We want to build a self-propelled pallet wrapping robot: it drives round a standing pallet by itself and winds stretch film on as it goes. The buyers are small warehouses and food packers who wrap in whatever corner is free, so they can't bolt down a turntable. Plan on 300 a year. Somebody walks it from pallet to pallet, and if it dies in an aisle, one person has to be able to roll it away.

Loads stand on 1,200 x 800 or 1,219 x 1,016 mm pallets, up to 1.7 m high in all, and some are only 600 x 600 mm. Customers leave about 1.5 m clear round them, on flat indoor floors. The machine must pass a 2.3 m door and weigh under 350 kg without film. Film is the usual 500 mm roll on a 76 mm core, up to 250 mm across and 16 kg. Each metre off the roll should cover at least three metres of load, with a pull of up to 150 N. Make it 24 V like their pallet trucks. It should last an eight-hour shift, say 100 pallets, and charge overnight from a 230 V socket. People walk past while it works, so it has to stop when it touches someone, whether it is driving into them or something is coming down on them.

We have our own sheet metal, welding, machining and paint shops, and regular suppliers for castings, forgings, mouldings, formed plastics, extrusions, springs, gears, rubber and electronics. Buy in whatever is standard.

The designer's answer:

**Following a load that has no track**

The robot must find its own way round anything from 600 x 600 mm up. One option is distance sensors with a steering motor. They would have to read shiny film, dark boxes and gaps between goods. I prefer a wheel that touches the load. A 250 mm foam-tyred feeler lies flat on an arm fixed to the steering, 363 mm ahead of the steering post and 761 mm to its side. A spring turns the steering toward the load with about 25 N·m, so the feeler presses with 25 / 0.363 = 69 N. The price is that a very light load may shift. That stays open: the buyer must be asked for the lightest one, and the spring softened if 69 N moves it. The feeler's middle sets from 130 to 233 mm high; at its lowest it runs on the pallet's top boards, above the fork openings.

The steering swings 60 degrees each way. With 760 mm from post to drive axle, the turning centre at full lock lies 760 / tan 60° = 439 mm from the robot's middle. The drive wheels, 240 mm either side, then run on radii of 199 and 679 mm. A solid axle would scrub, and two separate motors would fight the feeler unless their speeds matched at every angle. A bought differential transaxle avoids both.

The steered wheels are a pair, 101 mm apart, which can turn opposite ways. A single tyre 100 mm wide would resist with roughly 710 N x 0.6 x 25 mm = 11 N·m, too much of the spring's 25.

Rolling drag is about 3% of 300 kg, or 88 N. If the whole film pull acts backward, the wheels need (88 + 150) x 0.115 = 27 N·m. The 500 W transaxle gives 40 rated and 90 at peak, and 1.26 m/s.

**Keeping three points on the floor**

Film pulls sideways at up to 1.69 m: 150 x 1.69 = 254 N·m. The support triangle is 196 mm wide on that side at the centre of mass, so the weight with a full roll resists with 316 x 9.81 x 0.196 = 608 N·m. Walked at full speed into full lock with the carriage up, though, it would tip: 316 x 1.26² / 0.439 x 0.596 = 681 N·m. The control board slows it in corners only while wrapping, and must do so on the walk too.

The nose is the tighter case. I estimate the centre of mass at 174 mm ahead of the drive axle and 596 mm up, with a full roll at the top. That holds the nose down with 316 x 9.81 x 0.174 = 539 N·m. Peak drive is 90 / 0.115 = 783 N, which lifts it with 467 N·m. Two 25 mm steel plates on the deck's nose, 16 kg together, supply about 100 N·m of the holding moment; without them the nose rises. A full backward film pull at the top adds 150 x (1.69 - 0.596) = 164 N·m and would still lift it at peak drive, so the control board holds the traction motor to its rated 26 A while wrapping. Drive and film then lift with 40 / 0.115 x 0.596 + 164 = 371 N·m. Braking while backing lifts it too, with 974 N x 0.596 m = 580 N·m. The control board therefore holds backing to 0.3 m/s, which can raise the centre of mass by 5 mm, where tipping takes 25.

This also settles the batteries. A lithium pack of some 22 kg would take 40 kg away from 334 mm ahead of the axle, a loss of 131 N·m. Two 12 V, 100 Ah gel batteries of 31 kg each stay, low between the axles. They lie in a welded well with a 15 mm floor plate and a 10 mm deck.

**A mast that opens to the rear**

A closed box mast with the carriage running outside would be stiffer in twist, but would leave chain, wheels and moving cables in the open. I weld two 120 x 45 x 4 mm channels to a 3 mm front sheet, and the trolley runs inside on four 109 mm acetal wheels. Its two 6 mm side plates reach out through slots beside a central stainless strip. The section is therefore open and soft in torsion, while the film pulls 212 mm behind its middle (32 N·m). The twist must be measured on the first mast.

Carriage, trolley and full roll come to about 63 kg, or 620 N. A counterweight in the mast would allow a smaller motor, but 47 kg more brings 300 kg to 347, with only 3 kg left under the limit. So a 200 W motor with a self-locking 80:1 worm drives an 08B chain over 15-tooth sprockets. It lifts 1,200 N rated at 80 mm/s. If the chain breaks, a sprung catch drops into a ratchet bar with teeth every 25 mm. It does not protect against a failed worm or key; for that it must also trip on overspeed.

Two cables serve the carriage, one for the film motor and one for signals. They run in a drag chain inside the mast, fixed at half travel.

**Stretching film without dragging the load**

A brake on the roll alone would make the load do the stretching. I estimate 200 N for threefold stretch, above the 150 N allowed. Two polyurethane-coated rollers, 70 mm across, do it instead, geared 22 to 77 teeth, so one metre becomes 3.5. A 200 W planetary gearmotor drives the fast roller by toothed belt at up to 375 rpm, or 1.37 m/s of film, with 4.6 N·m rated. The film leaves over a sprung dancer roller; a sensor above its arm sets the motor speed and notices a break. The roll turns on a fixed spindle against a cork washer, which keeps it from overrunning.

**Stopping for people**

A spring-steel hoop leads the robot and lifts off one of two sensors when pushed. Under the carriage a loose aluminium tray has 19 mm of travel; at 80 mm/s the lift should stop in about 6. The tray reaches under a full roll and the top cover, except for the cover's front 19 mm. These and the trolley's mounting plate lie ahead of the carriage's back, where the tray has to pass the hood, and contact there is not sensed. Cut to the shelf's outline, it would leave 125 - 104 = 21 mm of the roll and some 40 mm of the cover's corner bare, where contact is not sensed. Hoop, tray, film door and emergency button feed a two-channel safety relay, which takes torque off all three drivers, closes both brakes and drops the contactor.

The hoop is the weak spot. The traction brake gives 4 x 28 = 112 N·m, or 974 N at the tyres and 3.2 m/s². From full speed that is 0.25 m, about 0.3 m with reaction time. The tiller's head, with its buttons, stands only 76 mm behind the hoop's nose. The feeler arm and the film roll reach out sideways beyond the hoop and have no contact sensor of their own.

**Making and putting together 300 a year**

Laser-cut plate, folded and welded, suits nearly the whole structure and needs no dedicated tools. Shafts and rollers are turned or sawn from bar and tube; the two change gears are hobbed and hardened. Hood and crown are vacuum-formed ABS with 4 and 7 degrees of draft on their outer walls, since injection tools of that size make no sense here. Drives, floor wheels, bearings, chain, sensors and switchgear are bought; the control board is our own.

Transaxle and lift motor go into the welded chassis from below, then the steering assembly. The mast is bolted down, the trolley lowered in from the top, and the cap with the idler sprocket screwed on. The chain is joined to its anchor in the open slot before the anchor is screwed to the trolley. The carriage is built on the bench and hangs on four M8 screws. For service, the crown comes off with two rubber latches and the batteries lift out through a hatch. A window behind a cover gives access to the chain for oil.

**Check against the brief**

- Door of 2.3 m: met, 2,068 mm over the tension screw's head.
- Under 350 kg: about 300 kg estimated; to be weighed.
- 1.5 m clear space: met on the straights, 1.30 m from load to the outside of a 250 mm roll. At corners of 0.89 m radius the hoop's side reaches 1.45 m, which leaves only 50 mm; the true path there must be worked out before release, and the swing is to be tested.
- 600 x 600 mm load: I estimate 35 mm between body and corner; to be tested.
- 1.7 m load: met. The film's edges reach from 68 to 1,944 mm, which leaves room for the film narrowing as it stretches.
- Film roll: 16 kg is allowed for. A 250 mm roll fits, but it clears one of the tray's sensors by only 2.5 mm. With the carriage down, roll and tray clear the hood's rear corner by only about 4 mm. Both are to be tested.
- Threefold stretch: not shown yet. The gearing gives 3.5, less any slip on the rollers and the film's shrinking back. The film used per lap must be measured; if it covers less than threefold, the gears must change.
- Pull up to 150 N: the dancer is set to end its swing at 155 N, a small margin; to be tested.
- 24 V: met, two 12 V batteries in series.
- Eight hours, 100 pallets: to be tested. Round the larger pallet the axle's middle runs some 10.1 m a lap, with corners of 0.89 m radius. The hoop's nose swings round them at 1.29 m and runs 10.1 + 2π x 0.4 = 12.6 m, which takes 25 s at 0.5 m/s. Twelve laps would take 5.0 minutes, more than the 480 / 100 = 4.8 there are for each pallet, so the wrap is set to ten, still to be tried for hold, which take 4.2. That leaves only 0.6 minutes to walk on and to fix and cut the film; if a timed trial needs more, the laps must be fewer. Using 80% of 2.4 kWh over 100 wraps of 4.2 minutes allows about 270 W; level driving takes 44 W at the wheels, and the film's pull up to 75 W more.
- Overnight charge: met, 100 Ah / 12 A = 8.3 h plus the final stage, for which 7.7 of the 16 hours between shifts remain.
- Rolling it away dead: a pull handle in the right skirt locks the brake open. About 90 N plus gearbox drag; to be tested.
- Stop on touching someone, carriage coming down: missed if the worm or its key fails, because the chain then stays taut and holds the catch back, and for a hand under the top cover's front 19 mm or the trolley's mounting plate, where the tray doesn't reach; otherwise to be tested. The tray reaches 125 mm from the roll's spindle, as far as a full roll does. The soft edge that is needed in front of the roll will reach further; the tray must then cover that too, and both must pass the hood, whose rear corner must be cut back. A larger radius alone won't do: at 70 mm instead of 42 it would begin 222 mm from the middle, where the edge of the hood's ledge, at 225 mm, leaves the rounded shoulder no room.
- Stop on touching someone, driving: missed at full speed, which is kept for walking it from pallet to pallet, and at any speed for the feeler arm and the roll. Stopping within the 76 mm, of which the hoop takes some 18 to trip, needs about 0.5 m/s, so the control board holds hoop and roll to that while wrapping. At full lock the hoop's nose moves 2.35 times as fast as the drive axle's middle, so it slows the drive by the steering angle. The feeler, its arm and the film carriage need pressure-sensitive edges in front, wired to the relay and soft enough to give the 58 mm that stopping then takes. That distance has nothing to spare and rests on a guessed reaction time, so the stop must be measured. The feeler's edge must also be tried on uneven loads, which should not trip it. Backing is missed as well: nothing at the rear senses contact, so it needs such an edge too.

The ratchet and catch also need a drop test, because the landing force is only an estimate.

Open points, not yet in the model that follows; all five hold up its release:

- soft edges for feeler, arm, carriage and rear: how to carry them clear of the load, the hood and the changing of the roll, with the tray reaching under the carriage's
- trimmed hood: a rear corner that lets roll, tray and soft edge pass, with the ledge reshaped to suit
- overspeed trip, with its own drop test: what senses the speed and throws the catch while the chain is taut
- cornering on the walk: a speed limit by steering angle
- gap between carriage and crown: how to keep hands from under the top cover's front edge and the trolley's mounting plate

design.py (build123d, millimetres) builds the pieces and their assembly, and ends with product, the parts list, where each made piece names the folder of its shop programs. Its other words: bodies: what moves as one, the first standing still; joins: how the copies of a body hold; joints: a tree, each at 0 in the pose drawn; stops: copies that meet at the end of a range; couples: gears, screws, belts and cables; followers: pushed along until they touch; rolls: how it runs on the floor; springs: their two ends; cables: drawn only; order: each copy with the way it comes from, and how far; show: about six seconds of the product at work; along: threaded on before the wire is fixed; yearly: how many are made in a year; spec: the ratings, loads, sizes and flows of such a product; drives: what moves each axis; tools: tool points with their payload. Part 1 of 5:

FILE: design.py
"""Self-propelled pallet wrapping robot: x to the rear, y to the pallet's side, z up, origin on the floor under the drive axle."""

import functools
import math

from build123d import *


X, Y, Z = Vector(1, 0, 0), Vector(0, 1, 0), Vector(0, 0, 1)
SIDES = (-1, 1)
BELOW, ABOVE = (Align.CENTER, Align.CENTER, Align.MAX), (Align.CENTER, Align.CENTER, Align.MIN)


def sin(angle):
    return math.sin(math.radians(angle))


def cos(angle):
    return math.cos(math.radians(angle))


def tan(angle):
    return math.tan(math.radians(angle))


def polar(centre, radius, angle):
    return centre[0] + radius * cos(angle), centre[1] + radius * sin(angle)


# Threads and standard parts
PITCH = {3: 0.5, 4: 0.7, 5: 0.8, 6: 1, 8: 1.25, 10: 1.5, 12: 1.75}
TAP_DRILL = {3: 2.5, 4: 3.3, 5: 4.2, 6: 5, 8: 6.8, 10: 8.5, 12: 10.2}
CLEAR = {3: 3.4, 4: 4.5, 5: 5.5, 6: 6.6, 8: 9, 10: 11, 12: 13.5}
CAP_HEAD = {3: (5.5, 2.5), 4: (7, 3), 5: (8.5, 4), 6: (10, 5), 8: (13, 6), 10: (16, 8), 12: (18, 10)}  # ISO 4762: head, key
BUTTON_HEAD = {4: (7.6, 2.2, 2.5), 5: (9.5, 2.75, 3), 6: (10.5, 3.3, 4), 8: (14, 4.4, 5), 10: (17.5, 5.5, 6)}  # ISO 7380: head, height, key
TIGHT = 0.02  # interference of a pressed ring or pin
BEARINGS = {6004: (20, 42, 12), 6202: (15, 35, 11), 6205: (25, 52, 15), 6900: (10, 22, 6)}
SENSOR_D, BIG_SENSOR_D, PANEL_HOLE, CABLE_HOLE = 12, 18, 22.5, 25  # M12 x 1 and M18 x 1 barrels, IEC 60947 buttons
M4_DEPTH, M5_DEPTH, M6_DEPTH, M8_DEPTH, M10_DEPTH = 10, 13, 14, 16, 22  # blind threads
BUFFER_D, BUFFER_H = 20, 15

# Chassis
CLEARANCE, FLOOR_T, DECK_T, DECK_TOP = 28, 15, 10, 236
FLOOR_TOP, DECK_Z = CLEARANCE + FLOOR_T, DECK_TOP - DECK_T
WELL_FRONT, WELL_REAR, WELL_HALF, BULKHEAD_T = -513, -155, 271, 6  # battery well
SKIRT_T, SKIRT_FRONT, SKIRT_REAR, SKIRT_TOP, GUARD_LENGTH, GUARD_ANGLE, GUARD_TOP = 5, WELL_FRONT - 2, -120, 243, 43, 30, 203
BAY_HALF, BAY_REAR, PLATE_T = 198, 141, 8  # drive bay
REAR_X, REAR_HALF, REAR_TOP, REAR_T, REAR_RETURN = BAY_REAR + PLATE_T, 238, 244, 3, 26
REAR_SCREWS = [(s * y, z) for s in SIDES for y, z in ((178, 100), (178, 175), (70, 220))]
CHAIN_COVER_HALF, CHAIN_COVER_Z, CHAIN_COVER_T = 95, 170, 2
CHAIN_WINDOW = ((-50, 20), (180, 205))  # to see and oil the lift chain
BELLY_T, BELLY_SCREW_XS, BELLY_SCREW_Y = 2, (-130, 110), BAY_HALF - PLATE_T / 2  # guard under the drive bay
WHEEL_D, WHEEL_W, WHEEL_Y, RIM_D, SPOKES = 230, 70, 240, 186, 5
AXLE_Z, SHAFT_D, HUB_IN, HUB_OUT = WHEEL_D / 2, 20, 210, 258
PAD_Y, PAD_HALF, PAD_BOLT_X, SADDLE_T = 170, 25, 33, 20  # transaxle mounts
TRACTION_MOTOR = (-92, -23)  # from the axle
# The batteries lie across the well, their terminals away from the strap: the rear one lifts straight through the hatch, and the front one slides back to its place
BATTERY_X, BATTERY = (WELL_FRONT + WELL_REAR) / 2, (330, 172, 215)
BATTERY_TOP, TERMINAL_X, TERMINAL_Y, STRAP_SCREW_Y, STRAP_T = FLOOR_TOP + BATTERY[2], 135, 50, 184, 3
STRAP_W, STRAP_PAD_T, STRAP_Z = 40, 5, BATTERY_TOP + 4.2  # the pad is squeezed
FLOOR_DRAINS = [(BATTERY_X, s * 230) for s in SIDES]
CHARGER_AT, CHARGER_SCREW, EARTH_AT = (-275, 243), 100, (-146, 228)
INLET_AT, INLET_CUT, INLET_PITCH = (-440, 170), (28, 20), 40  # IEC 60320 C14 inlet in the right skirt
RELEASE_AT, RELEASE_D, RELEASE_PULL, RELEASE_Y = (-260, (FLOOR_TOP + DECK_Z) / 2), 12, 20, 178  # brake release in the right skirt
WEIGHT_XS, WEIGHT_YS, WEIGHT_T, WEIGHT_PLATES = (-710, -525), (-85, 150), 25, 2  # keeps the steered wheels down with the carriage raised
WEIGHT_SCREWS = [(-615, -55), (-615, 120)]
DECK_CABLE_HOLES = {"motors": (-130, 120), "mast": (-135, -70), "switches": (-135, 0), "steering": (-615, 0), "mains": (INLET_AT[0], 245)}

# Hood and crown
HOOD_Z, LEDGE_Z, HOOD_TOP = 247, 462, 515.5
HOOD_REAR, HOOD_NOSE, HOOD_HALF = 151, -821, 292
HOOD_NOSE_R, HOOD_CAMBER, HOOD_DOME_X = 312, 500, -490
HOOD_DRAFT, HOOD_WALL, SHOULDER_R = 4, 2.8, 12
NOTCH_X, NOTCH_HALF, NOTCH_DRAFT = 3, 95, 2
RAMP_X, RAMP_ANGLE = -424, 50  # step from the ledge up to the nose
HATCH_REAR, HATCH_HALF, HATCH_FRONT, HATCH_CORNER = -35, 190, -460, -440  # battery hatch
HOOD_POSTS, HOOD_POST_D, HOOD_HOLE = [(x, s * y) for s in SIDES for x, y in ((-400, 206), (60, 175))], 30, 7.5
CROWN_TOP, CROWN_X, CROWN_R, CROWN_HALF, CROWN_REAR = 670, -115, 490, 224, 124
CROWN_LEAN, CROWN_WALL, CROWN_EDGE_R, CROWN_RIM = 7, 3.2, 40, LEDGE_Z + 0.1
CROWN_TRIM, CROWN_SLOT_X, CROWN_SLOT_R = ((-465, 0), (-449, 180), (-395, 230)), 7, 12
CUP_X, CUP_Z, CUP_D, CUP_DISH = -40, 530, 50, [(0, -10), (16, -10), (20.5, -6), (22.5, 0)]
LATCH_Y, LATCH_Z, LATCH_PITCH, KEEPER_Z, NUT_HOLE, NUT_HEAD = 170, 432, 14, 476, 6, 0.8

POST_X, STEER, LOCK = -760, 18, 60
HEAD_Z, HEAD_LENGTH, HEAD_D = 190, 120, 65
POST_FOOT, POST_BODY_D, POST_FLATS, SPACER_H = 50, 35, 20, 5
LEVER_Z, LEVER_ARM, LEVER_ANGLE = HEAD_Z + HEAD_LENGTH + SPACER_H + 0.2, 60, 53
STEER_SPRING_Z, STEER_ANCHOR, ANCHOR_ANGLE = 360, (-517, -160), -45
LEVER_HUB, LEVER_THROW, SENSOR_TAB_Y = 26, 2, -45  # the angle sensor reads the lever's hub, which is eccentric toward the arm
YOKE_Z, YOKE_T, YOKE_HOLE = 165, 10, (160, 0)
YOKE_TOP, STOP_ARM, STOP_Z = YOKE_Z + YOKE_T, 110, 202
STOP_BUFFER, STOP_STUD, STOP_T, STOP_TAB_W = (40, 30), 8, 10, 50  # the buffers catch the steering when its spring swings it free
FRONT_WHEEL_D, FRONT_WHEEL_W, FRONT_HUB, FRONT_WHEEL_Y = 150, 50, 60, 50.5
HOOP_Z, HOOP_H, HOOP_HALF, HOOP_FRONT_X = 45, 80, 240, -305
HOOP_T, FACING_T, HOOP_REAR_R, HOOP_REAR_X, BRACKET_T, BRACKET_TIP = 1, 3, 200, 220, 6, -170
BAND_EDGE_R, BRACKET_EDGE_R, BUMPER_TAB_W, BUMPER_TAB_LAP = 0.4, 1, 56, 30  # strip and bar have round edges
HOOP_CLAMP_XS, HOOP_SCREWS, HOOP_SENSOR_X = (-16, 16), [(0, z) for z in (63, 107)], -152
# The feeler leads the post by 25 degrees, so it finds a load up to 80 further off, and the body clears the corners of a 600 x 600 load by 35.
# At its lowest its tread runs on the top boards of a pallet, above the fork openings (22 to 122, EN 13698-1)
FEELER_X, FEELER_SWEEP, FEELER_REACH, FEELER_Z, FEELER_D, FEELER_W, FEELER_HUB = -215, 11, 775, 130, 250, 80, 70
ARM_SIDE, ARM_WALL, ARM_START, ARM_KNEE, ARM_R, ARM_SLOPE, ARM_ANGLE = 30, 3, -40, 460, 90, 130, 45
ARM_Z = YOKE_Z - ARM_SIDE / 2
CLAMP_Z, CLAMP_SIDE, CLAMP_H, CLAMP_BORE = ARM_Z + 2 * ARM_R * (1 - cos(ARM_ANGLE)) + ARM_SLOPE * sin(ARM_ANGLE), 40, 50, SHAFT_D + 0.25
FEELER_GROOVES = (FEELER_Z - FEELER_HUB / 2 - 1.4, FEELER_Z + FEELER_HUB / 2 + 0.1, CLAMP_Z + CLAMP_H / 2)
FEELER_RISE = CLAMP_Z - CLAMP_H / 2 - FEELER_GROOVES[1] - 1.25

# Tiller
TILLER_PIVOT, TILLER_SWING, TILLER_RISE = (-205, 227), 60, 35
BAR_W, BAR_T, BAR_WALL, BAR_R, BAR_START, BAR_STRAIGHT, BAR_TOP = 50, 20, 2, 300, 25, 101, 662
BAR_KNEE = polar(TILLER_PIVOT, BAR_START + BAR_STRAIGHT, 180 - TILLER_RISE)
BAR_X, BAR_UPRIGHT = BAR_KNEE[0] - BAR_R * (1 - sin(TILLER_RISE)), BAR_KNEE[1] + BAR_R * cos(TILLER_RISE)
GRIP_X, GRIP_Z, GRIP_H, GRIP_W, GRIP_DEPTH, GRIP_WALL, BUTTON_ZS, BUTTON_HOLE = BAR_X - 8, 657, 99, 60, 40, 2, (685, 720), 16.25
LOOP_D, LOOP_WALL, LOOP_R, LOOP_HALF, LOOP_Z = 16, 2, 67, 85, 703
LUG_T, LUG_R, CHEEK_Y, PIN_D = 5, 44, 31, 12
TILLER_STOP_ARM, TILLER_STOP_ANGLE, TILLER_ROD, TILLER_ANCHOR = 30, -20, (-170, 272), (-84, 190)
TILLER_SPRING_Y = 12
TILLER_STOP = polar(TILLER_PIVOT, TILLER_STOP_ARM, TILLER_STOP_ANGLE)

# Mast
MAST_FRONT, MAST_REAR, MAST_HALF, FLANGE, MAST_T, FRONT_T = 15, 135, 90, 45, 4, 3
FOOT_T, MAST_TOP = 10, 2050
MAST_Z, MAST_X = DECK_TOP + FOOT_T, (MAST_FRONT + MAST_REAR) / 2
FOOT_BOLTS = [(x, s * y) for s in SIDES for x, y in ((30, 118), (108, 118), (-20, 55))]
STRIP_HALF, STRIP_T, TIE_T, TIE_YS, TIE_ZS, CLINCH_HOLE = 34, 2, 3, (12, 62), (MAST_Z + 24, MAST_TOP - 24), 6.4
CHAIN_X, CHAIN_PITCH, CHAIN_LINKS, SPROCKET_TEETH, SPROCKET_Z = 78, 12.7, 304, 15, 145  # 08B-1
SPROCKET_R = CHAIN_PITCH / 2 / sin(180 / SPROCKET_TEETH)
IDLER_Z = SPROCKET_Z + (CHAIN_LINKS - SPROCKET_TEETH) * CHAIN_PITCH / 2
ANCHOR_PINS = (121, 122)  # the chain's two ends, in pitches above the drive sprocket
CHAIN_ENDS = [SPROCKET_Z + n * CHAIN_PITCH for n in ANCHOR_PINS]
WORM_Y, WORM_OFFSET, WORM_SCREWS = 30, 40, [polar((CHAIN_X, SPROCKET_Z), 37.5, a) for a in (45, 135, 225, 315)]
HANGER_W, HANGER_H, HANGER_LENGTH, HANGER_WALL, HANGER_DROP, HANGER_HOLE, HANGER_GUIDE, IDLER_W = 40, 100, 44, 5, 40, 12.2, -15, 18
BUFFER_X, LIMIT_Y, LIMIT_PITCH, LIMIT_H, SENSOR_GAP = 112, 36, 16, 17, 1.5
PANEL_Z, PANEL_H, PANEL_DEPTH, BOX_HALF, BOX_T = 1130, 430, 50, 70, 1.5
SIGNAL_Z, SIGNAL_H, SIGNAL_DEPTH = 1850, 200, 85
BOX_POSTS = [(PANEL_Z + 18, PANEL_Z + PANEL_H - 18), (SIGNAL_Z + 18, SIGNAL_Z + SIGNAL_H - 18)]
DISPLAY_Z, DISPLAY = 1460, (112, 78)
PANEL_PLACES = {"stop": (0, 1210), "key": (-36, 1290), "start": (36, 1290), "travel": (-36, 1365), "lift": (36, 1365), "reset": (-42, 1160), "rescue": (42, 1160)}
BEACON_AT, SOUNDER_AT = (25, 1975), (-25, 1915)
DRAG_Y, CAP_LUG_YS, CAP_LUG_H, CAP_SCREWS = -22, (-44, -8), 28, [(y, MAST_TOP - 16) for y in (-34, -18)]  # the cap comes off for the trolley
FRONT_CABLE_HOLES = [(0, 1250), (DRAG_Y, 1330), (0, 1945)]
CLIP_HOLE, CLIP_BORE, CLIP_REACH = 6.5, 17, 12.5
CLIPS = [*((0, z) for z in (330, 500, 670, 840, 1010, 1180, 1420, 1580, 1740, 1900)), (DRAG_Y, 1070), (DRAG_Y, 1215)]  # keep the cables off chain and wheels

# Trolley, at the top of its travel
LIFT_UP, LIFT_DOWN = 4, 1376
TROLLEY_IN, TROLLEY_T, TROLLEY_FRONT, TROLLEY_BACK = 36.5, 6, MAST_FRONT + LIMIT_H + SENSOR_GAP, 121
TROLLEY_Z, TROLLEY_TOP = DECK_TOP + BUFFER_H + LIFT_DOWN, MAST_TOP - BUFFER_H - LIFT_UP
BUFFERS = [(BUFFER_X, s * (TROLLEY_IN + TROLLEY_T)) for s in SIDES]
LIMIT_ZS = (TROLLEY_Z - LIFT_DOWN + 14, TROLLEY_TOP - 2)
# The wheels are 3 smaller than their track, for the channel's tolerance; the overhung carriage holds the lower ones on the front flanges and the upper ones on the rear flanges
GUIDE_ZS, GUIDE_D, GUIDE_W, GUIDE_LIP, AXLE_SPACER, GUIDE_OFFSET = (1680, 1915), 109, 20, 4.5, 15.5, 1.4
GUIDE_AXES = [(MAST_X + s * GUIDE_OFFSET, z) for s, z in zip(SIDES, GUIDE_ZS)]
PAD_H, PAD_SHIM = 15, 1.5  # the shim is chosen, 0.5 to 2.5, to leave 0.5 at each web
ANCHOR_HALF, ANCHOR_SCREWS = 10, [(0, TROLLEY_Z + z) for z in (10, 24, 38)]  # the chain is joined to its anchor in the open slot, then screwed to the trolley
GUIDE_Y = TROLLEY_IN + TROLLEY_T + AXLE_SPACER
MOUNT_X, MOUNT_HALF, MOUNT_Z, MOUNT_TOP = 154, 118, 1745, 1950
MOUNT_SCREWS = [(s * 104, z) for s in SIDES for z in (1770, 1925)]
CATCH_Y, CATCH_REACH, CATCH_ANGLE, CATCH_SWING = 12.25, 75, 237, 9.6
CATCH_SHOE, CATCH_EYE, CATCH_POST = (CHAIN_X + SPROCKET_R - 9.95, 1740), (44, 1690), (44, 1770)
RATCHET_T, RATCHET_ROOT, RATCHET_TIP, RATCHET_PITCH, RATCHET_TEETH, RATCHET_TOP = 6, 22, 28, 25, 55, 1621
DRAG_OFFSET, DRAG_ZS, DRAG_END = 9, (955, TROLLEY_Z + 15), 15  # drag chain, fixed at half of the travel

# Film carriage
BACK_X, BACK_T, BACK_FLANGE, BACK_YS = MOUNT_X + PLATE_T, 5, 42, (-135, 170)
BASE_Z, SHELF_T, TOP_Z = 1424, 6, 1962
BASE_TOP, TOP_TOP = BASE_Z + SHELF_T, TOP_Z + SHELF_T
FLANGE_SCREWS = [(BACK_X + 30, y) for y in (-118, -25, 62)]
ROLL_AT, ROLL_D, FILM_W, CORE_D, CORE_OD, CORE_LENGTH = (275, -290), 208, 500, 76, 90, 510  # 3 inch film core
LINING_T, DISH_T, DISH_D, PLUG_H, PLUG_SEAT, HUB_TUBE, SPINDLE_D = 6, 3, 200, 45, 20, 240, 20
CORE_Z = BASE_TOP + LINING_T + DISH_T
HUB_TOP = CORE_Z + HUB_TUBE + 2 * (PLUG_H - PLUG_SEAT)
THRUST_T, BRAKE_LENGTH, GRIP_RING, GRIP_GROOVE = 3, 25, 4, (68.9, 10, 5.4)  # roll brake; O-rings 68 x 4 grip the core: groove's diameter, place and width
SPINDLE_TOP, DRIVE_PIN, DRIVE_PIN_HOLE = HUB_TOP + THRUST_T + BRAKE_LENGTH, (27, 0), 5.9  # a pin takes the dish along with the core
MODULE, PINION_TEETH, GEAR_TEETH, GEAR_T, BACKLASH = 2, 22, 77, 15, 0.15  # 250% pre-stretch
ROLLER_X, ROLLER_Y = 275, MODULE * (PINION_TEETH + GEAR_TEETH) / 4
SLOW_AT, FAST_AT = (ROLLER_X, -ROLLER_Y), (ROLLER_X, ROLLER_Y)
ROLLER_D, ROLLER_TUBE_D, ROLLER_WALL, ROLLER_Z, ROLLER_LENGTH, COAT_LENGTH = 70, 60, 3, 1436, 514, 506
ROLLER_SEAT, ROLLER_SEAT_DEPTH, PLUG_TIGHT, COAT_BORE = 54.4, 25, 0.05, 59  # pressed ends and a stretched sleeve
PULLEY_Z, PULLEY_H, PULLEY_TEETH, BELT_PITCH, BELT_CENTRES, STUB_D = 1982, 30, 24, 5, 100, 15
GEAR_Z, FILM_MOTOR_ANGLE = PULLEY_Z + PULLEY_H, 130
FILM_MOTOR_AT, MOTOR_PCD = polar(FAST_AT, BELT_CENTRES, FILM_MOTOR_ANGLE), 52
HOUSING_D, HOUSING_PILOT, HOUSING_PCD, HOUSING_ANGLES = 75, 50, 62, (60, 180, 300)
# The film runs from the roll's front side over the first idler, 220 degrees round the slow roller, 115 round the fast one, round the second idler and out over the dancer
IDLERS, IDLER_D, IDLER_BORE, IDLER_GAP, ROD_D = [(220, -8), (345, 130)], 30, 20, 13, 10
IDLER_LENGTH, ARM_T, ARM_GAP, ROD_FLATS = TOP_Z - BASE_TOP - 2 * IDLER_GAP, 6, 1.5, 8
# The dancer's arm stands square to the film that leaves it; it lifts at 20 N of film pull and ends its swing at 155 N
DANCER_ARM, DANCER_ANGLE, DANCER_SWING, DANCER_ANCHOR = 60, 195, 30, (365, 10)
DANCER_AT, DANCER_SENSOR = polar(IDLERS[1], DANCER_ARM, DANCER_ANGLE), polar(IDLERS[1], 22, DANCER_ANGLE - 45)
BOBBIN_D, BOBBIN_NECK, BOBBIN_H, BOBBIN_GROOVES = 16, 13, 34, (15, 26.5)
DANCER_SLOT_W, DANCER_SLOT_INSET = 19, 1.4  # the bobbin swings clear of the slot's flanks, and stops at its ends; width, and degrees off each end
DOOR_LINE, DOOR_T, DOOR_SWING = [(280, -139), (339, -139), (377, 0), (377, 169), (350, 169)], 1.5, 90
DOOR_FACET = math.degrees(math.atan2(DOOR_LINE[2][1] - DOOR_LINE[1][1], DOOR_LINE[2][0] - DOOR_LINE[1][0]))
BLOCK_SIDE, BLOCK_H, HINGE_HOLE, DOOR_SCREW = 16, 44, (6.1, 15), polar(DOOR_LINE[1], 16, DOOR_FACET)
DOOR_PIVOT = polar(DOOR_SCREW, DOOR_T / 2 + BLOCK_SIDE / 2, DOOR_FACET + 90)
DOOR_STOP = (DOOR_PIVOT[0] - (DOOR_PIVOT[1] - DOOR_LINE[0][1]) + DOOR_T / 2 + 3, DOOR_PIVOT[1] + 42)
BLOCK_ZS = (BASE_TOP + 0.5, TOP_Z - 0.5 - BLOCK_H)
DOOR_INSIDE, DOOR_MAGNET, DOOR_MAGNET_Z, DOOR_STUD_LENGTH = DOOR_LINE[2][0] - DOOR_T / 2, (46, 16, 9), TOP_Z - 11, 8  # the coded magnet that the door's switch reads and holds
DOOR_LATCH_AT, DOOR_LATCH_PITCH = (DOOR_INSIDE - DOOR_MAGNET[2] - 9, 60), 30
COVER_XS, COVER_YS, COVER_Z, COVER_POST = (143, 385), (-158, 190), 1964, 85
COVER_POSTS = [(230, -136), (290, 172), (178, 20)]
FEED_BUTTON, PHOTOCELL = (80, 1992), (362, 1986)
# The tray hangs on four sleeves. A flag on two opposite ones lifts off its sensor wherever the tray is pushed, with 11 of the travel or more to spare; the lift stops in 6
TRAY_GAP, TRAY_T, TRAY_RIM, FULL_ROLL_D, TRAY_HANGERS = 19, 3, 10, 250, [(190, -160), (330, -155), (355, 85), (225, 135)]
FLAG_ANGLES, FLAG_REACH, FLAG_W, FLAG_T, FLAG_GAP, TRAY_WASHER_T = (180, 270), 30, 16, 2, 3.5, 1.2
TRAY_SENSORS = [polar(at, FLAG_REACH, angle) for at, angle in zip(TRAY_HANGERS[1::2], FLAG_ANGLES)]
TRAY_SENSOR_SCREWS = [polar(at, s * LIMIT_PITCH / 2, angle) for at, angle in zip(TRAY_SENSORS, FLAG_ANGLES) for s in SIDES]
JUNCTION_Z, JUNCTION = 1595, (80, 28, 22)
SIGNAL_D, POWER_D, CABLE_TIE_AT, TOP_CABLE_HOLE, TOP_HOLE = 7.5, 6.5, (146, MOUNT_Z + 8), (216, 24), 15
CABLE_Y, CABLE_Z = -TROLLEY_IN - TROLLEY_T / 2, MOUNT_Z - SIGNAL_D / 2  # the carriage's two cables leave the mast tied under the trolley's arm
POWER_DROP = (SIGNAL_D + POWER_D) / 2

# Electrical plate and control board
RACK_X, RACK_HALF, RACK_TOP, RACK_T, RACK_FOOT = -62, 175, 545, 4, 42
RACK_SCREWS = [(RACK_X - 32, y) for y in (-165, -68, 165)]
BOARD_AT, BOARD, BOARD_T, BOARD_POST = (-85, 480), (160, 100), 1.6, 10
BOARD_HOLES = [(u * 74, v * 44) for u in SIDES for v in SIDES]
SOCKET_ROW, SOCKETS = -38, {"bus": -60, "carriage": -43, "steering": -27, "angle": -13, "limit": -1, "panel": 23, "safety": 49, "supply": 63}
MODULES = {  # place; length, width and height; terminals
    "Traction driver": ((90, 490), (130, 80, 42), 6),
    "Lift driver": ((112, 400), (90, 56, 30), 6),
    "Film driver": ((112, 325), (90, 56, 30), 6),
    "Gyro": ((75, 270), (50, 30, 20), 1),
    "Safety relay": ((-10, 385), (76, 24, 66), 6),
    "Contactor": ((-15, 318), (50, 50, 56), 3),
    "Fuse holder": ((-122, 385), (64, 30, 26), 2),
    "Battery plug": ((-122, 318), (60, 36, 18), 4),
    "Drive fuses": ((-15, 268), (48, 24, 22), 3),
    "Supply fuses": ((-122, 268), (48, 24, 22), 3),
}
EAR, EAR_T, TERMINAL_H = 7, 3, 6

# Coil springs: wire, outside diameter, active coils, free length
SPRINGS = {"steering": (5, 42, 28, 205), "tiller": (2.5, 22, 25, 100), "dancer": (3.5, 21, 25, 144), "catch": (1.2, 10, 38, 68), "brake": (3, 28, 3.5, 33)}


def on(origin, z=Z, x=None):
    """A place: where a piece's origin lies, and the ways of its z and x."""
    z = Vector(z)
    return Location(Plane(origin, x_dir=(X if abs(z.X) < 0.9 else Y) if x is None else x, z_dir=z))


def upright(y):
    """The place of a plate that is drawn in (x, z); its thickness runs from y to the left."""
    return on((0, y, 0), -Y)


def across(x):
    """The place of a plate that is drawn in (y, z); its thickness runs from x to the rear."""
    return on((x, 0, 0), X)


def holes(d, *centres):
    with Locations(*centres):
        Circle(d / 2, mode=Mode.SUBTRACT)


def panel(xs, ys, radius=0, mode=Mode.ADD):
    """A rectangle between two x and two y."""
    with Locations((sum(xs) / 2, sum(ys) / 2)):
        size = abs(xs[1] - xs[0]), abs(ys[1] - ys[0])
        RectangleRounded(*size, radius, mode=mode) if radius else Rectangle(*size, mode=mode)


def block(xs, ys, zs, mode=Mode.ADD):
    with Locations((sum(xs) / 2, sum(ys) / 2, sum(zs) / 2)):
        Box(*(abs(b - a) for a, b in (xs, ys, zs)), mode=mode)


def rod(d, place, length, mode=Mode.ADD):
    """A cylinder that stands on a place."""
    with Locations(place):
        Cylinder(d / 2, length, align=ABOVE, mode=mode)


def bore(d, place, depth):
    """A hole that goes into the face at a place."""
    with Locations(place):
        Cylinder(d / 2, depth, align=BELOW, mode=Mode.SUBTRACT)


def drilled_depth(d, depth):
    return depth + 3 * PITCH[d]


def tapped(d, place, depth):
    """A blind tapped hole, with its pilot and the drill's point."""
    pilot, deep = TAP_DRILL[d] / 2, drilled_depth(d, depth)
    shape = half_section([(0, 0), (0, -deep - pilot / tan(59)), (pilot, -deep), (pilot, -depth), (d / 2, -depth), (d / 2, 0)])
    add(place * Solid.revolve(shape, 360, Axis.Z), mode=Mode.SUBTRACT)


def half_section(points):
    """The face that a turned shape is revolved from: points are (radius, z)."""
    return Face(Wire.make_polygon([(r, 0, z) for r, z in points]))


def ring_section(outer, inner, length, edge=0.3):
    """Points of a plain ring with broken edges."""
    a, b = inner / 2, outer / 2
    return [(a + edge, 0), (b - edge, 0), (b, edge), (b, length - edge), (b - edge, length), (a + edge, length), (a, length - edge), (a, edge)]


def wrapped(*circles):
    """The outline round circles (centre, radius), which are listed anticlockwise."""
    ways, edges = [], []
    for (a, ra), (b, rb) in zip(circles, circles[1:] + circles[:1]):
        ways.append(math.degrees(math.atan2(b[1] - a[1], b[0] - a[0]) - math.acos((ra - rb) / math.dist(a, b))))
        edges.append(Edge.make_line(polar(a, ra, ways[-1]), polar(b, rb, ways[-1])))
    for k, (centre, radius) in enumerate(circles):
        turn = (ways[k] - ways[k - 1]) % 360
        edges.append(Edge.make_three_point_arc(*(polar(centre, radius, ways[k - 1] + turn * f) for f in (0, 0.5, 1))))
    return Face(Wire(edges))


def folded(points, thick, inside):
    """The section of a bent sheet along its middle line; inside is the bend radius, or one for each bend."""
    points = [Vector(*p) for p in points]
    ways = [(b - a).normalized() for a, b in zip(points, points[1:])]
    radii = inside if isinstance(inside, list) else [inside] * len(ways)
    edges, ends = [], []
    for side in (thick / 2, -thick / 2):
        at = points[0] + Z.cross(ways[0]) * side
        ends.append(at)
        for corner, a, b, radius in zip(points[1:], ways, ways[1:], radii):
            hand, middle = math.copysign(1, a.cross(b).Z), radius + thick / 2
            start = corner - a * middle * tan(a.get_angle(b) / 2)
            centre = start + Z.cross(a) * hand * middle
            arc = [centre - Z.cross(way) * (hand * middle - side) for way in (a, (a + b).normalized(), b)]
            edges += [Edge.make_line(at, arc[0]), Edge.make_three_point_arc(*arc)]
            at = arc[2]
        ends.append(points[-1] + Z.cross(ways[-1]) * side)
        edges.append(Edge.make_line(at, ends[-1]))
    face = Face(Wire([*edges, Edge.make_line(ends[0], ends[2]), Edge.make_line(ends[1], ends[3])]))
    return face if face.normal_at().Z > 0 else -face


def arc_slot(centre, radius, start, sweep, width):
    SlotArc(Edge.make_three_point_arc(*(polar(centre, radius, start + sweep * f) for f in (0, 0.5, 1))), width, mode=Mode.SUBTRACT)


def mirrored(points):
    """A whole outline from its half on the left."""
    return [*points, *((x, -y) for x, y in reversed(points))]


def tray(xs, ys, depth, thick=BOX_T):
    """A folded tray, open downward, whose top lies on z = 0; its corners are open seams."""
    low, inset = -depth, 2 * thick + 0.25
    with BuildPart(mode=Mode.PRIVATE) as part:
        for plane, (a, b), (c, d) in ((Plane.XZ.offset(-ys[0] - inset), xs, ys), (Plane.YZ.offset(xs[0] + inset), ys, xs)):
            with BuildSketch(plane):
                add(folded([(a + thick / 2, low), (a + thick / 2, thick / 2), (b - thick / 2, thick / 2), (b - thick / 2, low)], thick, thick))
            extrude(amount=d - c - 2 * inset, dir=Y if plane.z_dir.Y else X)
    return part.part


# ---------------------------------------------------------------- chassis


def make_deck():
    arch, nose = SKIRT_REAR - 12, POST_X - 45
    with BuildPart() as deck:
        with BuildSketch() as plan:
            Polygon(*mirrored([(nose, -55), (POST_X + 10, -140), (WELL_FRONT - 40, -205), (WELL_FRONT, -205), (WELL_FRONT, -WELL_HALF), (arch, -WELL_HALF), (arch, -BAY_HALF), (BAY_REAR, -BAY_HALF)]), align=None)
            fillet(plan.vertices().filter_by(lambda v: v.X < WELL_FRONT - 1), 25)
            with Locations((BATTERY_X, 0)):
                RectangleRounded(2 * BATTERY[1] + 5, BATTERY[0] + 5, 4, mode=Mode.SUBTRACT)
            panel((MAST_FRONT, MAST_REAR - 9), (-34, 14), 5, Mode.SUBTRACT)  # chain and drag chain
            panel((MAST_FRONT, MAST_FRONT + 14), (0, 34), 5, Mode.SUBTRACT)  # limit switch cables
            holes(HEAD_D + 0.3, (POST_X, 0))
            holes(CABLE_HOLE, *DECK_CABLE_HOLES.values())
            holes(10, *FOOT_BOLTS, *WEIGHT_SCREWS)
            holes(CLEAR[8], *HOOD_POSTS)
            holes(6, *RACK_SCREWS, *((BATTERY_X, s * STRAP_SCREW_Y) for s in SIDES), *BUFFERS, EARTH_AT)
            holes(6, *((CHARGER_AT[0] + s * CHARGER_SCREW, CHARGER_AT[1]) for s in SIDES))
        extrude(amount=DECK_T)
    return deck.part


def make_floor_plate():
    with BuildPart() as floor:
        with BuildSketch():
            panel((WELL_FRONT, WELL_REAR), (-WELL_HALF, WELL_HALF))
            holes(30, *HOOD_POSTS[::2])  # drains, and the way to the hood posts' screws
            holes(CLEAR[6], *FLOOR_DRAINS)  # small drains; it is also screwed down by them while its edges are broken
        extrude(amount=FLOOR_T)
    return floor.part


def make_bulkhead():
    with BuildPart() as wall:
        with BuildSketch():
            panel((-WELL_HALF, WELL_HALF), (FLOOR_TOP, DECK_Z))
            holes(9, *((s * RELEASE_Y, RELEASE_AT[1]) for s in SIDES))  # for the brake release cable, whichever way round it is welded
        extrude(amount=BULKHEAD_T)
    return wall.part


def make_left_skirt():
    y, rear = -WELL_HALF - SKIRT_T / 2, SKIRT_REAR - SKIRT_T / 2
    with BuildPart() as skirt:
        with BuildSketch():
            add(folded([polar((SKIRT_FRONT - 3, y), GUARD_LENGTH, 180 + GUARD_ANGLE), (SKIRT_FRONT - 3, y), (rear, y), (rear, -BAY_HALF)], SKIRT_T, SKIRT_T + 1))
        extrude(amount=SKIRT_TOP - CLEARANCE)
        block((SKIRT_FRONT - 100, SKIRT_FRONT + 22), (y - 50, y + 10), (GUARD_TOP - CLEARANCE, SKIRT_TOP), Mode.SUBTRACT)
    return skirt.part


def make_right_skirt():
    with BuildPart() as skirt:
        add(mirror(make_left_skirt(), Plane.XZ, mode=Mode.PRIVATE))
        with BuildSketch(Plane(Pos(0, 0, -CLEARANCE) * upright(WELL_HALF + SKIRT_T))):
            with Locations(INLET_AT):
                RectangleRounded(*INLET_CUT, 2)
                with GridLocations(INLET_PITCH, 0, 2, 1):
                    Circle(3 / 2)
            with Locations(RELEASE_AT):
                Circle((RELEASE_D + 0.5) / 2)
        extrude(amount=SKIRT_T, mode=Mode.SUBTRACT)
    return skirt.part


def make_counterweight():
    with BuildPart() as weight:
        with BuildSketch():
            panel(WEIGHT_XS, WEIGHT_YS, 15)
            holes(40, DECK_CABLE_HOLES["steering"])
            holes(CLEAR[10], *WEIGHT_SCREWS)
        extrude(amount=WEIGHT_T)
    return weight.part


def make_sensor_tab():
    z = LEVER_Z + PLATE_T / 2
    with BuildPart() as tab:
        with BuildSketch() as plan:
            panel((-15, 15), (DECK_TOP, z + 15))
            fillet(plan.vertices().group_by(Axis.Y)[-1], 8)
            holes(SENSOR_D, (0, z))
        extrude(amount=PLATE_T)
    return tab.part


def make_axle_cheek():
    with BuildPart() as cheek:
        with BuildSketch():
            panel((WELL_REAR, BAY_REAR), (CLEARANCE, DECK_Z))
            with Locations((0, 0)):
                SlotCenterToCenter(2 * AXLE_Z, 48, rotation=90, mode=Mode.SUBTRACT)  # the transaxle comes in from below
        extrude(amount=PLATE_T)
        for x in BELLY_SCREW_XS:
            tapped(4, on((x, CLEARANCE, PLATE_T / 2), -Y), M4_DEPTH)
    return cheek.part


def make_belly_plate():
    with BuildPart() as plate:
        with BuildSketch():
            panel((WELL_REAR - 10, REAR_X), (-BAY_HALF - 4, BAY_HALF + 4), 5)
            holes(CLEAR[4], *((x, s * BELLY_SCREW_Y) for x in BELLY_SCREW_XS for s in SIDES))
            with GridLocations(130, 40, 2, 7):  # air for the motors; too narrow for a finger
                SlotOverall(100, 6, mode=Mode.SUBTRACT)
        extrude(amount=BELLY_T)
    return plate.part


def make_axle_saddle():
    with BuildPart() as saddle:
        Box(100, 40, SADDLE_T, align=ABOVE)
        for s in SIDES:
            rod(10, Pos(s * PAD_BOLT_X, 0), SADDLE_T, Mode.SUBTRACT)
    return saddle.part


def make_rear_frame():
    with BuildPart() as frame:
        with BuildSketch():
            panel((-BAY_HALF, BAY_HALF), (CLEARANCE, DECK_TOP))
            panel((-158, 158), (CLEARANCE + 30, DECK_Z - 20), 15, Mode.SUBTRACT)
            holes(8, *REAR_SCREWS)
        extrude(amount=PLATE_T)
    return frame.part


def make_lift_bracket():
    with BuildPart() as bracket:
        with BuildSketch():
            panel((CHAIN_X - 48, BAY_REAR), (SPROCKET_Z - 48, DECK_Z))
            with Locations((CHAIN_X, SPROCKET_Z - 50)):
                SlotCenterToCenter(100, 28, rotation=90, mode=Mode.SUBTRACT)
            holes(CLEAR[8], *WORM_SCREWS)
        extrude(amount=PLATE_T)
    return bracket.part


def make_head_tube():
    """The outer rings slide into their seats, H7."""
    seat, width, r, top = (BEARINGS[6205][1] + 0.02) / 2, BEARINGS[6205][2], HEAD_D / 2, HEAD_LENGTH
    with BuildPart() as tube:
        revolve(half_section([(seat + 0.5, 0), (r - 0.5, 0), (r, 0.5), (r, top - 0.5), (r - 0.5, top), (seat + 0.5, top), (seat, top - 0.5), (seat, top - width),
                              (22.5, top - width), (22.5, width), (seat, width), (seat, 0.5)]), Axis.Z)
    return tube.part


def make_stop_tab():
    with BuildPart() as tab:
        with BuildSketch():
            panel((STOP_ARM - STOP_TAB_W / 2, STOP_ARM + STOP_TAB_W / 2), (STOP_Z - 16, DECK_Z))
            holes(STOP_STUD, (STOP_ARM, STOP_Z))
        extrude(amount=STOP_T)
    return tab.part


def make_spring_anchor():
    top = STEER_SPRING_Z - DECK_TOP
    with BuildPart() as anchor:
        with BuildSketch() as plan:
            Polygon((-70, 0), (22, 0), (22, top + 10), (-10, top + 10), (-10, top - 25), align=None)
            fillet(plan.vertices().group_by(Axis.Y)[-1], 8)
            holes(7, (0, top), (13, top))  # two settings of the feeler's force
        extrude(amount=PLATE_T)
    return anchor.part


def make_rear_plate():
    half, mid = REAR_HALF - REAR_T / 2, REAR_T / 2
    with BuildPart() as plate:
        with BuildSketch(Plane.XZ.offset(-CLEARANCE)):
            add(folded([(-half, REAR_T - REAR_RETURN), (-half, mid), (half, mid), (half, REAR_T - REAR_RETURN)], REAR_T, 2 * REAR_T))
        extrude(amount=REAR_TOP - CLEARANCE, dir=Y)
        with BuildSketch():
            with Locations(*REAR_SCREWS):
                Circle(CLEAR[8] / 2)
            panel(*CHAIN_WINDOW, 6)
        extrude(amount=REAR_T, mode=Mode.SUBTRACT)
    return plate.part


def make_chain_cover():
    with BuildPart() as cover:
        with BuildSketch():
            panel((-CHAIN_COVER_HALF, CHAIN_COVER_HALF), (CHAIN_COVER_Z, REAR_TOP), 5)
            holes(CLEAR[8], *(at for at in REAR_SCREWS if at[1] > CHAIN_WINDOW[1][1]))
        extrude(amount=CHAIN_COVER_T)
    return cover.part


def make_battery_strap():
    low, high, knee = STRAP_T / 2, STRAP_Z - DECK_TOP + STRAP_T / 2, BATTERY[0] / 2 + 7
    with BuildPart() as strap:
        with BuildSketch(Plane.YZ):
            add(folded([(-STRAP_SCREW_Y - 12, low), (-knee, low), (-knee, high), (knee, high), (knee, low), (STRAP_SCREW_Y + 12, low)], STRAP_T, STRAP_T))
        extrude(amount=STRAP_W / 2, both=True)
        for s in SIDES:
            rod(CLEAR[6], Pos(0, s * STRAP_SCREW_Y), STRAP_T, Mode.SUBTRACT)
    return strap.part


def make_battery_pad():
    with BuildPart() as pad:
        with BuildSketch():
            RectangleRounded(STRAP_W, BATTERY[0], STRAP_PAD_T)
        extrude(amount=STRAP_PAD_T)
    return pad.part


def module_screws(name):
    (u, v), (length, _, _), _ = MODULES[name]
    return [(u + s * (length / 2 + EAR), v) for s in SIDES]


def make_electrical_plate():
    with BuildPart() as plate:
        with BuildSketch(Plane.YZ):
            add(folded([(RACK_TOP, RACK_T / 2), (DECK_TOP + RACK_T / 2, RACK_T / 2), (DECK_TOP + RACK_T / 2, -RACK_FOOT)], RACK_T, RACK_T))
        extrude(amount=RACK_HALF, both=True)
        with BuildSketch():
            with Locations(*(p for name in MODULES for p in module_screws(name))):
                Circle(4 / 2)
            with Locations(*((BOARD_AT[0] + u, BOARD_AT[1] + v) for u, v in BOARD_HOLES)):
                Circle(3 / 2)
        extrude(amount=RACK_T, mode=Mode.SUBTRACT)
        for x, y in RACK_SCREWS:
            rod(CLEAR[6], on((y, DECK_TOP, x - RACK_X), Y), RACK_T, Mode.SUBTRACT)
    return plate.part


def make_control_board():
    with BuildPart() as board:
        with BuildSketch():
            Rectangle(*BOARD)
            holes(3.2, *BOARD_HOLES)
        extrude(amount=BOARD_T)
    return board.part


# ---------------------------------------------------------------- hood and crown

HOOD_POST_LENGTH = LEDGE_Z - HOOD_WALL - DECK_TOP
HOOD_NORMAL, CROWN_NORMAL = Vector(cos(HOOD_DRAFT), 0, sin(HOOD_DRAFT)), Vector(cos(CROWN_LEAN), 0, sin(CROWN_LEAN))
LATCHES = [on((HOOD_REAR - (LATCH_Z - HOOD_Z) * tan(HOOD_DRAFT), s * LATCH_Y, LATCH_Z), HOOD_NORMAL) for s in SIDES]
LATCH_HOLES = [place * Pos(0, s * LATCH_PITCH / 2) for place in LATCHES for s in SIDES]
KEEPERS = [on((CROWN_REAR - (KEEPER_Z - LEDGE_Z) * tan(CROWN_LEAN), s * LATCH_Y, KEEPER_Z), CROWN_NORMAL) for s in SIDES]
CUPS = [on((CUP_X, s * (CROWN_HALF - (CUP_Z - LEDGE_Z) * tan(CROWN_LEAN)), CUP_Z), (0, s * cos(CROWN_LEAN), sin(CROWN_LEAN))) for s in SIDES]


def make_hood_post():
    with BuildPart() as post:
        Cylinder(HOOD_POST_D / 2, HOOD_POST_LENGTH, align=ABOVE)
        tapped(8, on((0, 0, 0), -Z), M8_DEPTH)
        tapped(6, Pos(0, 0, HOOD_POST_LENGTH), M6_DEPTH)
    return post.part


@functools.cache
def hood_body(inset):
    """The hood as a solid, inset from its outer skin; it runs on below the rim."""
    below = 10
    base, axis_z = HOOD_Z - below, HOOD_TOP - HOOD_CAMBER
    side, notch = (inset / cos(a) - below * tan(a) for a in (HOOD_DRAFT, NOTCH_DRAFT))
    nose_x, camber = HOOD_NOSE + HOOD_NOSE_R, HOOD_CAMBER - inset
    with BuildPart(mode=Mode.PRIVATE) as body:
        with BuildSketch(Plane.XY.offset(base)) as plan:
            with Locations((nose_x, 0)):
                Circle(HOOD_NOSE_R - side)
            Rectangle(2000, 2 * (HOOD_HALF - side), mode=Mode.INTERSECT)
            panel((nose_x, HOOD_REAR - side), (side - HOOD_HALF, HOOD_HALF - side))
            fillet(plan.vertices().group_by(Axis.X)[-1], 42 - side)
            fillet(plan.vertices().filter_by(lambda v: v.X < nose_x - 50 and abs(v.Y) > 100), 120 - side)
        extrude(amount=HOOD_TOP + below - base, taper=HOOD_DRAFT)
        with BuildSketch(Plane.XY.offset(axis_z)):  # cambered top with a domed nose
            with BuildLine():
                nose = CenterArc((HOOD_DOME_X, 0), camber, 90, 90)
                Polyline(nose @ 1, (300, 0), (300, camber), nose @ 0)
            make_face()
        revolve(axis=Axis((0, 0, axis_z), X), revolution_arc=180, mode=Mode.INTERSECT)
        x, z = RAMP_X - inset * tan(RAMP_ANGLE / 2), LEDGE_Z - inset
        with BuildSketch(Plane.XZ):  # ledge for the crown
            Polygon((x, z), (300, z), (300, z + 100), (x - 100 / tan(RAMP_ANGLE), z + 100), align=None)
        extrude(amount=400, both=True, mode=Mode.SUBTRACT)
        with BuildSketch(Plane.XY.offset(base)):  # recess for the mast
            panel((NOTCH_X - notch, 400), (-NOTCH_HALF - notch, NOTCH_HALF + notch), 14 + notch)
        extrude(amount=300, taper=-NOTCH_DRAFT, mode=Mode.SUBTRACT)
        fillet(body.edges().filter_by(lambda e: e.length > 150 and e.center().X > HOOD_REAR - 20 and abs(e.center().Y) < NOTCH_HALF + 20), 20 - inset)
        walls = body.faces().filter_by(lambda f: 0 < f.normal_at().Z < 0.1).edges()
        tops = body.faces().filter_by(lambda f: f.normal_at().Z > 0.5).edges()
        fillet([e for e in tops if e in walls], SHOULDER_R - inset)
        cambered = body.faces().filter_by(lambda f: f.geom_type == GeomType.CYLINDER and f.area > 20000 and f.normal_at().Z > 0.5).edges()
        flat = body.faces().filter_by(GeomType.PLANE).filter_by(lambda f: f.normal_at().Z > 0.5).edges()
        fillet([e for e in flat if e in cambered], SHOULDER_R - inset)
    return body.part


def hatch_outline():
    with BuildSketch(mode=Mode.PRIVATE) as hatch:
        with BuildLine():
            ThreePointArc((HATCH_CORNER, HATCH_HALF), (HATCH_FRONT, 0), (HATCH_CORNER, -HATCH_HALF))
            Polyline((HATCH_CORNER, -HATCH_HALF), (HATCH_REAR, -HATCH_HALF), (HATCH_REAR, HATCH_HALF), (HATCH_CORNER, HATCH_HALF))
        make_face()
        fillet(hatch.vertices(), 12)
    return hatch.face()


def make_hood():
    outer, inner, hatch = hood_body(0), hood_body(HOOD_WALL), hatch_outline()
    with BuildPart() as hood:
        add(outer)
        add(inner, mode=Mode.SUBTRACT)
        split(bisect_by=Plane.XY.offset(HOOD_Z))
        with BuildSketch(Plane.XY.offset(LEDGE_Z - 10)):
            add(hatch)
            with Locations(*HOOD_POSTS):
                Circle(HOOD_HOLE / 2)  # wide, so that the plastic can grow with the heat
        extrude(amount=100, mode=Mode.SUBTRACT)
        for place in LATCH_HOLES:
            bore(NUT_HOLE, place * Pos(0, 0, 1), 6)
    return hood.part


@functools.cache
def crown_body(inset):
    """The crown as a solid, inset from its outer skin; it runs on below the rim."""
    below = 90
    base, side = LEDGE_Z - below, inset / cos(CROWN_LEAN) - below * tan(CROWN_LEAN)
    with BuildPart(mode=Mode.PRIVATE) as body:
        with BuildSketch(Plane.XY.offset(base)):
            panel((-750, CROWN_REAR - side), (side - CROWN_HALF, CROWN_HALF - side))
        extrude(amount=CROWN_TOP + 10 - base, taper=CROWN_LEAN)
        fillet(body.edges().filter_by(lambda e: e.center().X > 0 and base + 50 < e.center().Z < CROWN_TOP), CROWN_EDGE_R + 10 - inset)
        with Locations((CROWN_X, 0, CROWN_TOP - CROWN_R)):
            Sphere(CROWN_R - inset, rotation=(90, -90, 0), mode=Mode.INTERSECT)
        fillet(body.faces().filter_by(GeomType.SPHERE).edges().filter_by(lambda e: e.center().Z > base + 1), CROWN_EDGE_R - inset)
    return body.part


def crown_trim():
    """The line on which the crown's front is cut to lie on the hood's nose."""
    middle, (x, y), (end_x, end_y) = CROWN_TRIM
    with BuildLine(mode=Mode.PRIVATE) as trim:
        front = ThreePointArc((x, -y), middle, (x, y))
        TangentArc((x, y), (end_x, end_y), tangent=front % 1)
        TangentArc((x, -y), (end_x, -end_y), tangent=-(front % 0))
    return trim.wire()


def make_crown():
    outer, inner, trim, (x, y) = crown_body(0), crown_body(CROWN_WALL), crown_trim(), CROWN_TRIM[2]
    with BuildPart() as crown:
        add(outer)
        add(inner, mode=Mode.SUBTRACT)
        split(bisect_by=Plane.XY.offset(CROWN_RIM))
        with BuildSketch(Plane.XY.offset(LEDGE_Z - 1)):
            with BuildLine():
                add(trim)
                Polyline((x, y), (x, 250), (-600, 250), (-600, -250), (x, -250), (x, -y))
            make_face()
            panel((CROWN_SLOT_X, 200), (-NOTCH_HALF, NOTCH_HALF), CROWN_SLOT_R)
        extrude(amount=250, mode=Mode.SUBTRACT)
        for place in CUPS:
            bore(CUP_D, place * Pos(0, 0, 1), 6)
        for place in KEEPERS:
            bore(NUT_HOLE, place * Pos(0, 0, 1), 6)
    return crown.part


def make_finger_cup():
    r = CUP_D / 2 - 0.05
    with BuildPart() as cup:
        with BuildSketch(Plane.XZ) as section:
            Polygon((0, -12), (17, -12), (22.5, -7), (r, -3), (r, 0), (30, 0), (29.9, 1), (27, 2), (23.5, 2), *CUP_DISH[::-1], align=None)
            fillet(section.vertices().filter_by(lambda v: 1 < v.X < 23 and v.Y < -4), 8)
        revolve(axis=Axis.Z)
    return cup.part


# ---------------------------------------------------------------- steering, bumper and feeler

POST_TOP = LEVER_Z + PLATE_T - 0.7
FRONT_GROOVE = FRONT_WHEEL_Y + FRONT_HUB / 2 + 0.2
BRACKET_HALF = HOOP_HALF - FACING_T - HOOP_T
# The middle lines of the hoop's two halves: x of the tips, x of the bow, half width, radius
BRACKET_LINE = (BRACKET_TIP, HOOP_REAR_X - BRACKET_T / 2, BRACKET_HALF - BRACKET_T / 2, HOOP_REAR_R - BRACKET_T / 2)

BAND_LINE = (HOOP_CLAMP_XS[1], HOOP_FRONT_X - BRACKET_HALF - HOOP_T / 2, BRACKET_HALF + HOOP_T / 2, BRACKET_HALF + HOOP_T / 2 - 5)
BRACKET_HOLES = [*((6, at) for at in HOOP_SCREWS), (BIG_SENSOR_D, (HOOP_SENSOR_X, HOOP_Z + HOOP_H / 2))]


def make_steering_post():
    """The lower bearing is pressed on by its inner ring; the rest of the stem is a sliding fit."""
    body, seat, stem, step = POST_BODY_D / 2, (BEARINGS[6205][0] + TIGHT / 2) / 2, (BEARINGS[6205][0] - 0.02) / 2, HEAD_Z + BEARINGS[6205][2] + 1
    with BuildPart() as post:
        revolve(half_section([(0, POST_FOOT), (body - 1, POST_FOOT), (body, POST_FOOT + 1), (body, HEAD_Z - 1.5), (body - 1.5, HEAD_Z), (seat, HEAD_Z),
                              (seat, step), (stem, step + 1), (stem, POST_TOP - 1), (stem - 1, POST_TOP), (0, POST_TOP)]), Axis.Z)
        for s in SIDES:  # flats for the lever
            block((-20, 20), (s * POST_FLATS / 2, s * 20), (LEVER_Z, POST_TOP), Mode.SUBTRACT)
        tapped(10, Pos(0, 0, POST_TOP), M10_DEPTH)
        rod(SHAFT_D, on((0, -20, FRONT_WHEEL_D / 2), Y), 40, Mode.SUBTRACT)
        rod(8, Pos(0, 0, POST_FOOT), FRONT_WHEEL_D / 2 - POST_FOOT, Mode.SUBTRACT)
    return post.part


def make_steering_yoke():
    with BuildPart() as yoke:
        with BuildSketch():
            panel((TILLER_PIVOT[0] - 40, HOOP_REAR_X + 6), (-48, 48), 10)
            holes(POST_BODY_D + 0.3, (0, 0))
            holes(CABLE_HOLE, YOKE_HOLE)  # bumper sensor cables
        extrude(amount=YOKE_T)
    return yoke.part


def make_stop_lug():
    with BuildPart() as lug:
        with BuildSketch():
            panel((STOP_ARM - 35, STOP_ARM + 20), (YOKE_TOP, DECK_Z - 6))
        extrude(amount=STOP_T)
    return lug.part


def make_spring_tab():
    x, z = TILLER_ANCHOR
    with BuildPart() as tab:
        with BuildSketch() as plan:
            Polygon((x - 9, YOKE_TOP), (x + 30, YOKE_TOP), (x + 9, z + 9), (x - 9, z + 9), align=None)
            fillet(plan.vertices().group_by(Axis.Y)[-1], 9)
            holes(8.2, TILLER_ANCHOR)
        extrude(amount=TROLLEY_T)
    return tab.part


def make_tiller_cheek():
    x, z = TILLER_PIVOT
    with BuildPart() as cheek:
        with BuildSketch() as plan:
            Polygon((x - 30, YOKE_TOP), (x + 60, YOKE_TOP), (x + 44, z + 8), (x - 18, z + 22), align=None)
            fillet(plan.vertices().filter_by(lambda v: v.Y > z), 16)
            holes(PIN_D + 0.2, TILLER_PIVOT, TILLER_STOP)
        extrude(amount=PLATE_T)
    return cheek.part


def hoop_bar(start, end, half, radius, thick, edge):
    """A flat bar with round edges, rolled to a U; its middle line runs from x = start to x = end and back."""
    with BuildPart(mode=Mode.PRIVATE) as bar:
        with BuildLine(Plane.XY.offset(HOOP_Z + HOOP_H / 2)) as middle:
            FilletPolyline((start, -half), (end, -half), (end, half), (start, half), radius=radius)
        with BuildSketch(Plane.YZ.offset(start)):
            with Locations((-half, HOOP_Z + HOOP_H / 2)):
                RectangleRounded(thick, HOOP_H, edge)
        sweep(path=middle.wire())
    return bar.part


def make_bumper_bracket():
    """The stiff rear of the hoop. The band lies on its legs, and lifts off the sensors when it is pushed."""
    bar = hoop_bar(*BRACKET_LINE, BRACKET_T, BRACKET_EDGE_R)
    with BuildPart() as bracket:
        add(bar)
        for d, (x, z) in BRACKET_HOLES:
            bore(d, on((x, HOOP_HALF, z), Y), 2 * HOOP_HALF)
    return bracket.part


def make_bumper_tab():
    """It hangs the bracket from the yoke."""
    with BuildPart() as tab:
        with BuildSketch() as plan:
            panel((-BUMPER_TAB_W / 2, BUMPER_TAB_W / 2), (HOOP_Z + HOOP_H - BUMPER_TAB_LAP, YOKE_Z))
            fillet(plan.vertices().group_by(Axis.Y)[0], 5)
        extrude(amount=BRACKET_T)
    return tab.part


def make_bumper_band():
    strip = hoop_bar(*BAND_LINE, HOOP_T, BAND_EDGE_R)
    with BuildPart() as band:
        add(strip)
        for x, z in HOOP_SCREWS:
            bore(CLEAR[6], on((x, HOOP_HALF, z), Y), 2 * HOOP_HALF)
    return band.part


def make_bumper_facing():
    _, nose, half, radius = BAND_LINE
    out, start = (HOOP_T + FACING_T) / 2, HOOP_CLAMP_XS[0] - 1
    with BuildPart() as facing:
        with BuildSketch(Plane.XY.offset(HOOP_Z)):
            add(folded([(start, half + out), (nose - out, half + out), (nose - out, -half - out), (start, -half - out)], FACING_T, radius + HOOP_T / 2))
        extrude(amount=HOOP_H)
    return facing.part


def make_bumper_clamp():
    with BuildPart() as clamp:
        with BuildSketch():
            panel(HOOP_CLAMP_XS, (HOOP_Z, HOOP_Z + HOOP_H), 3)
            holes(CLEAR[6], *HOOP_SCREWS)
        extrude(amount=FACING_T)
    return clamp.part
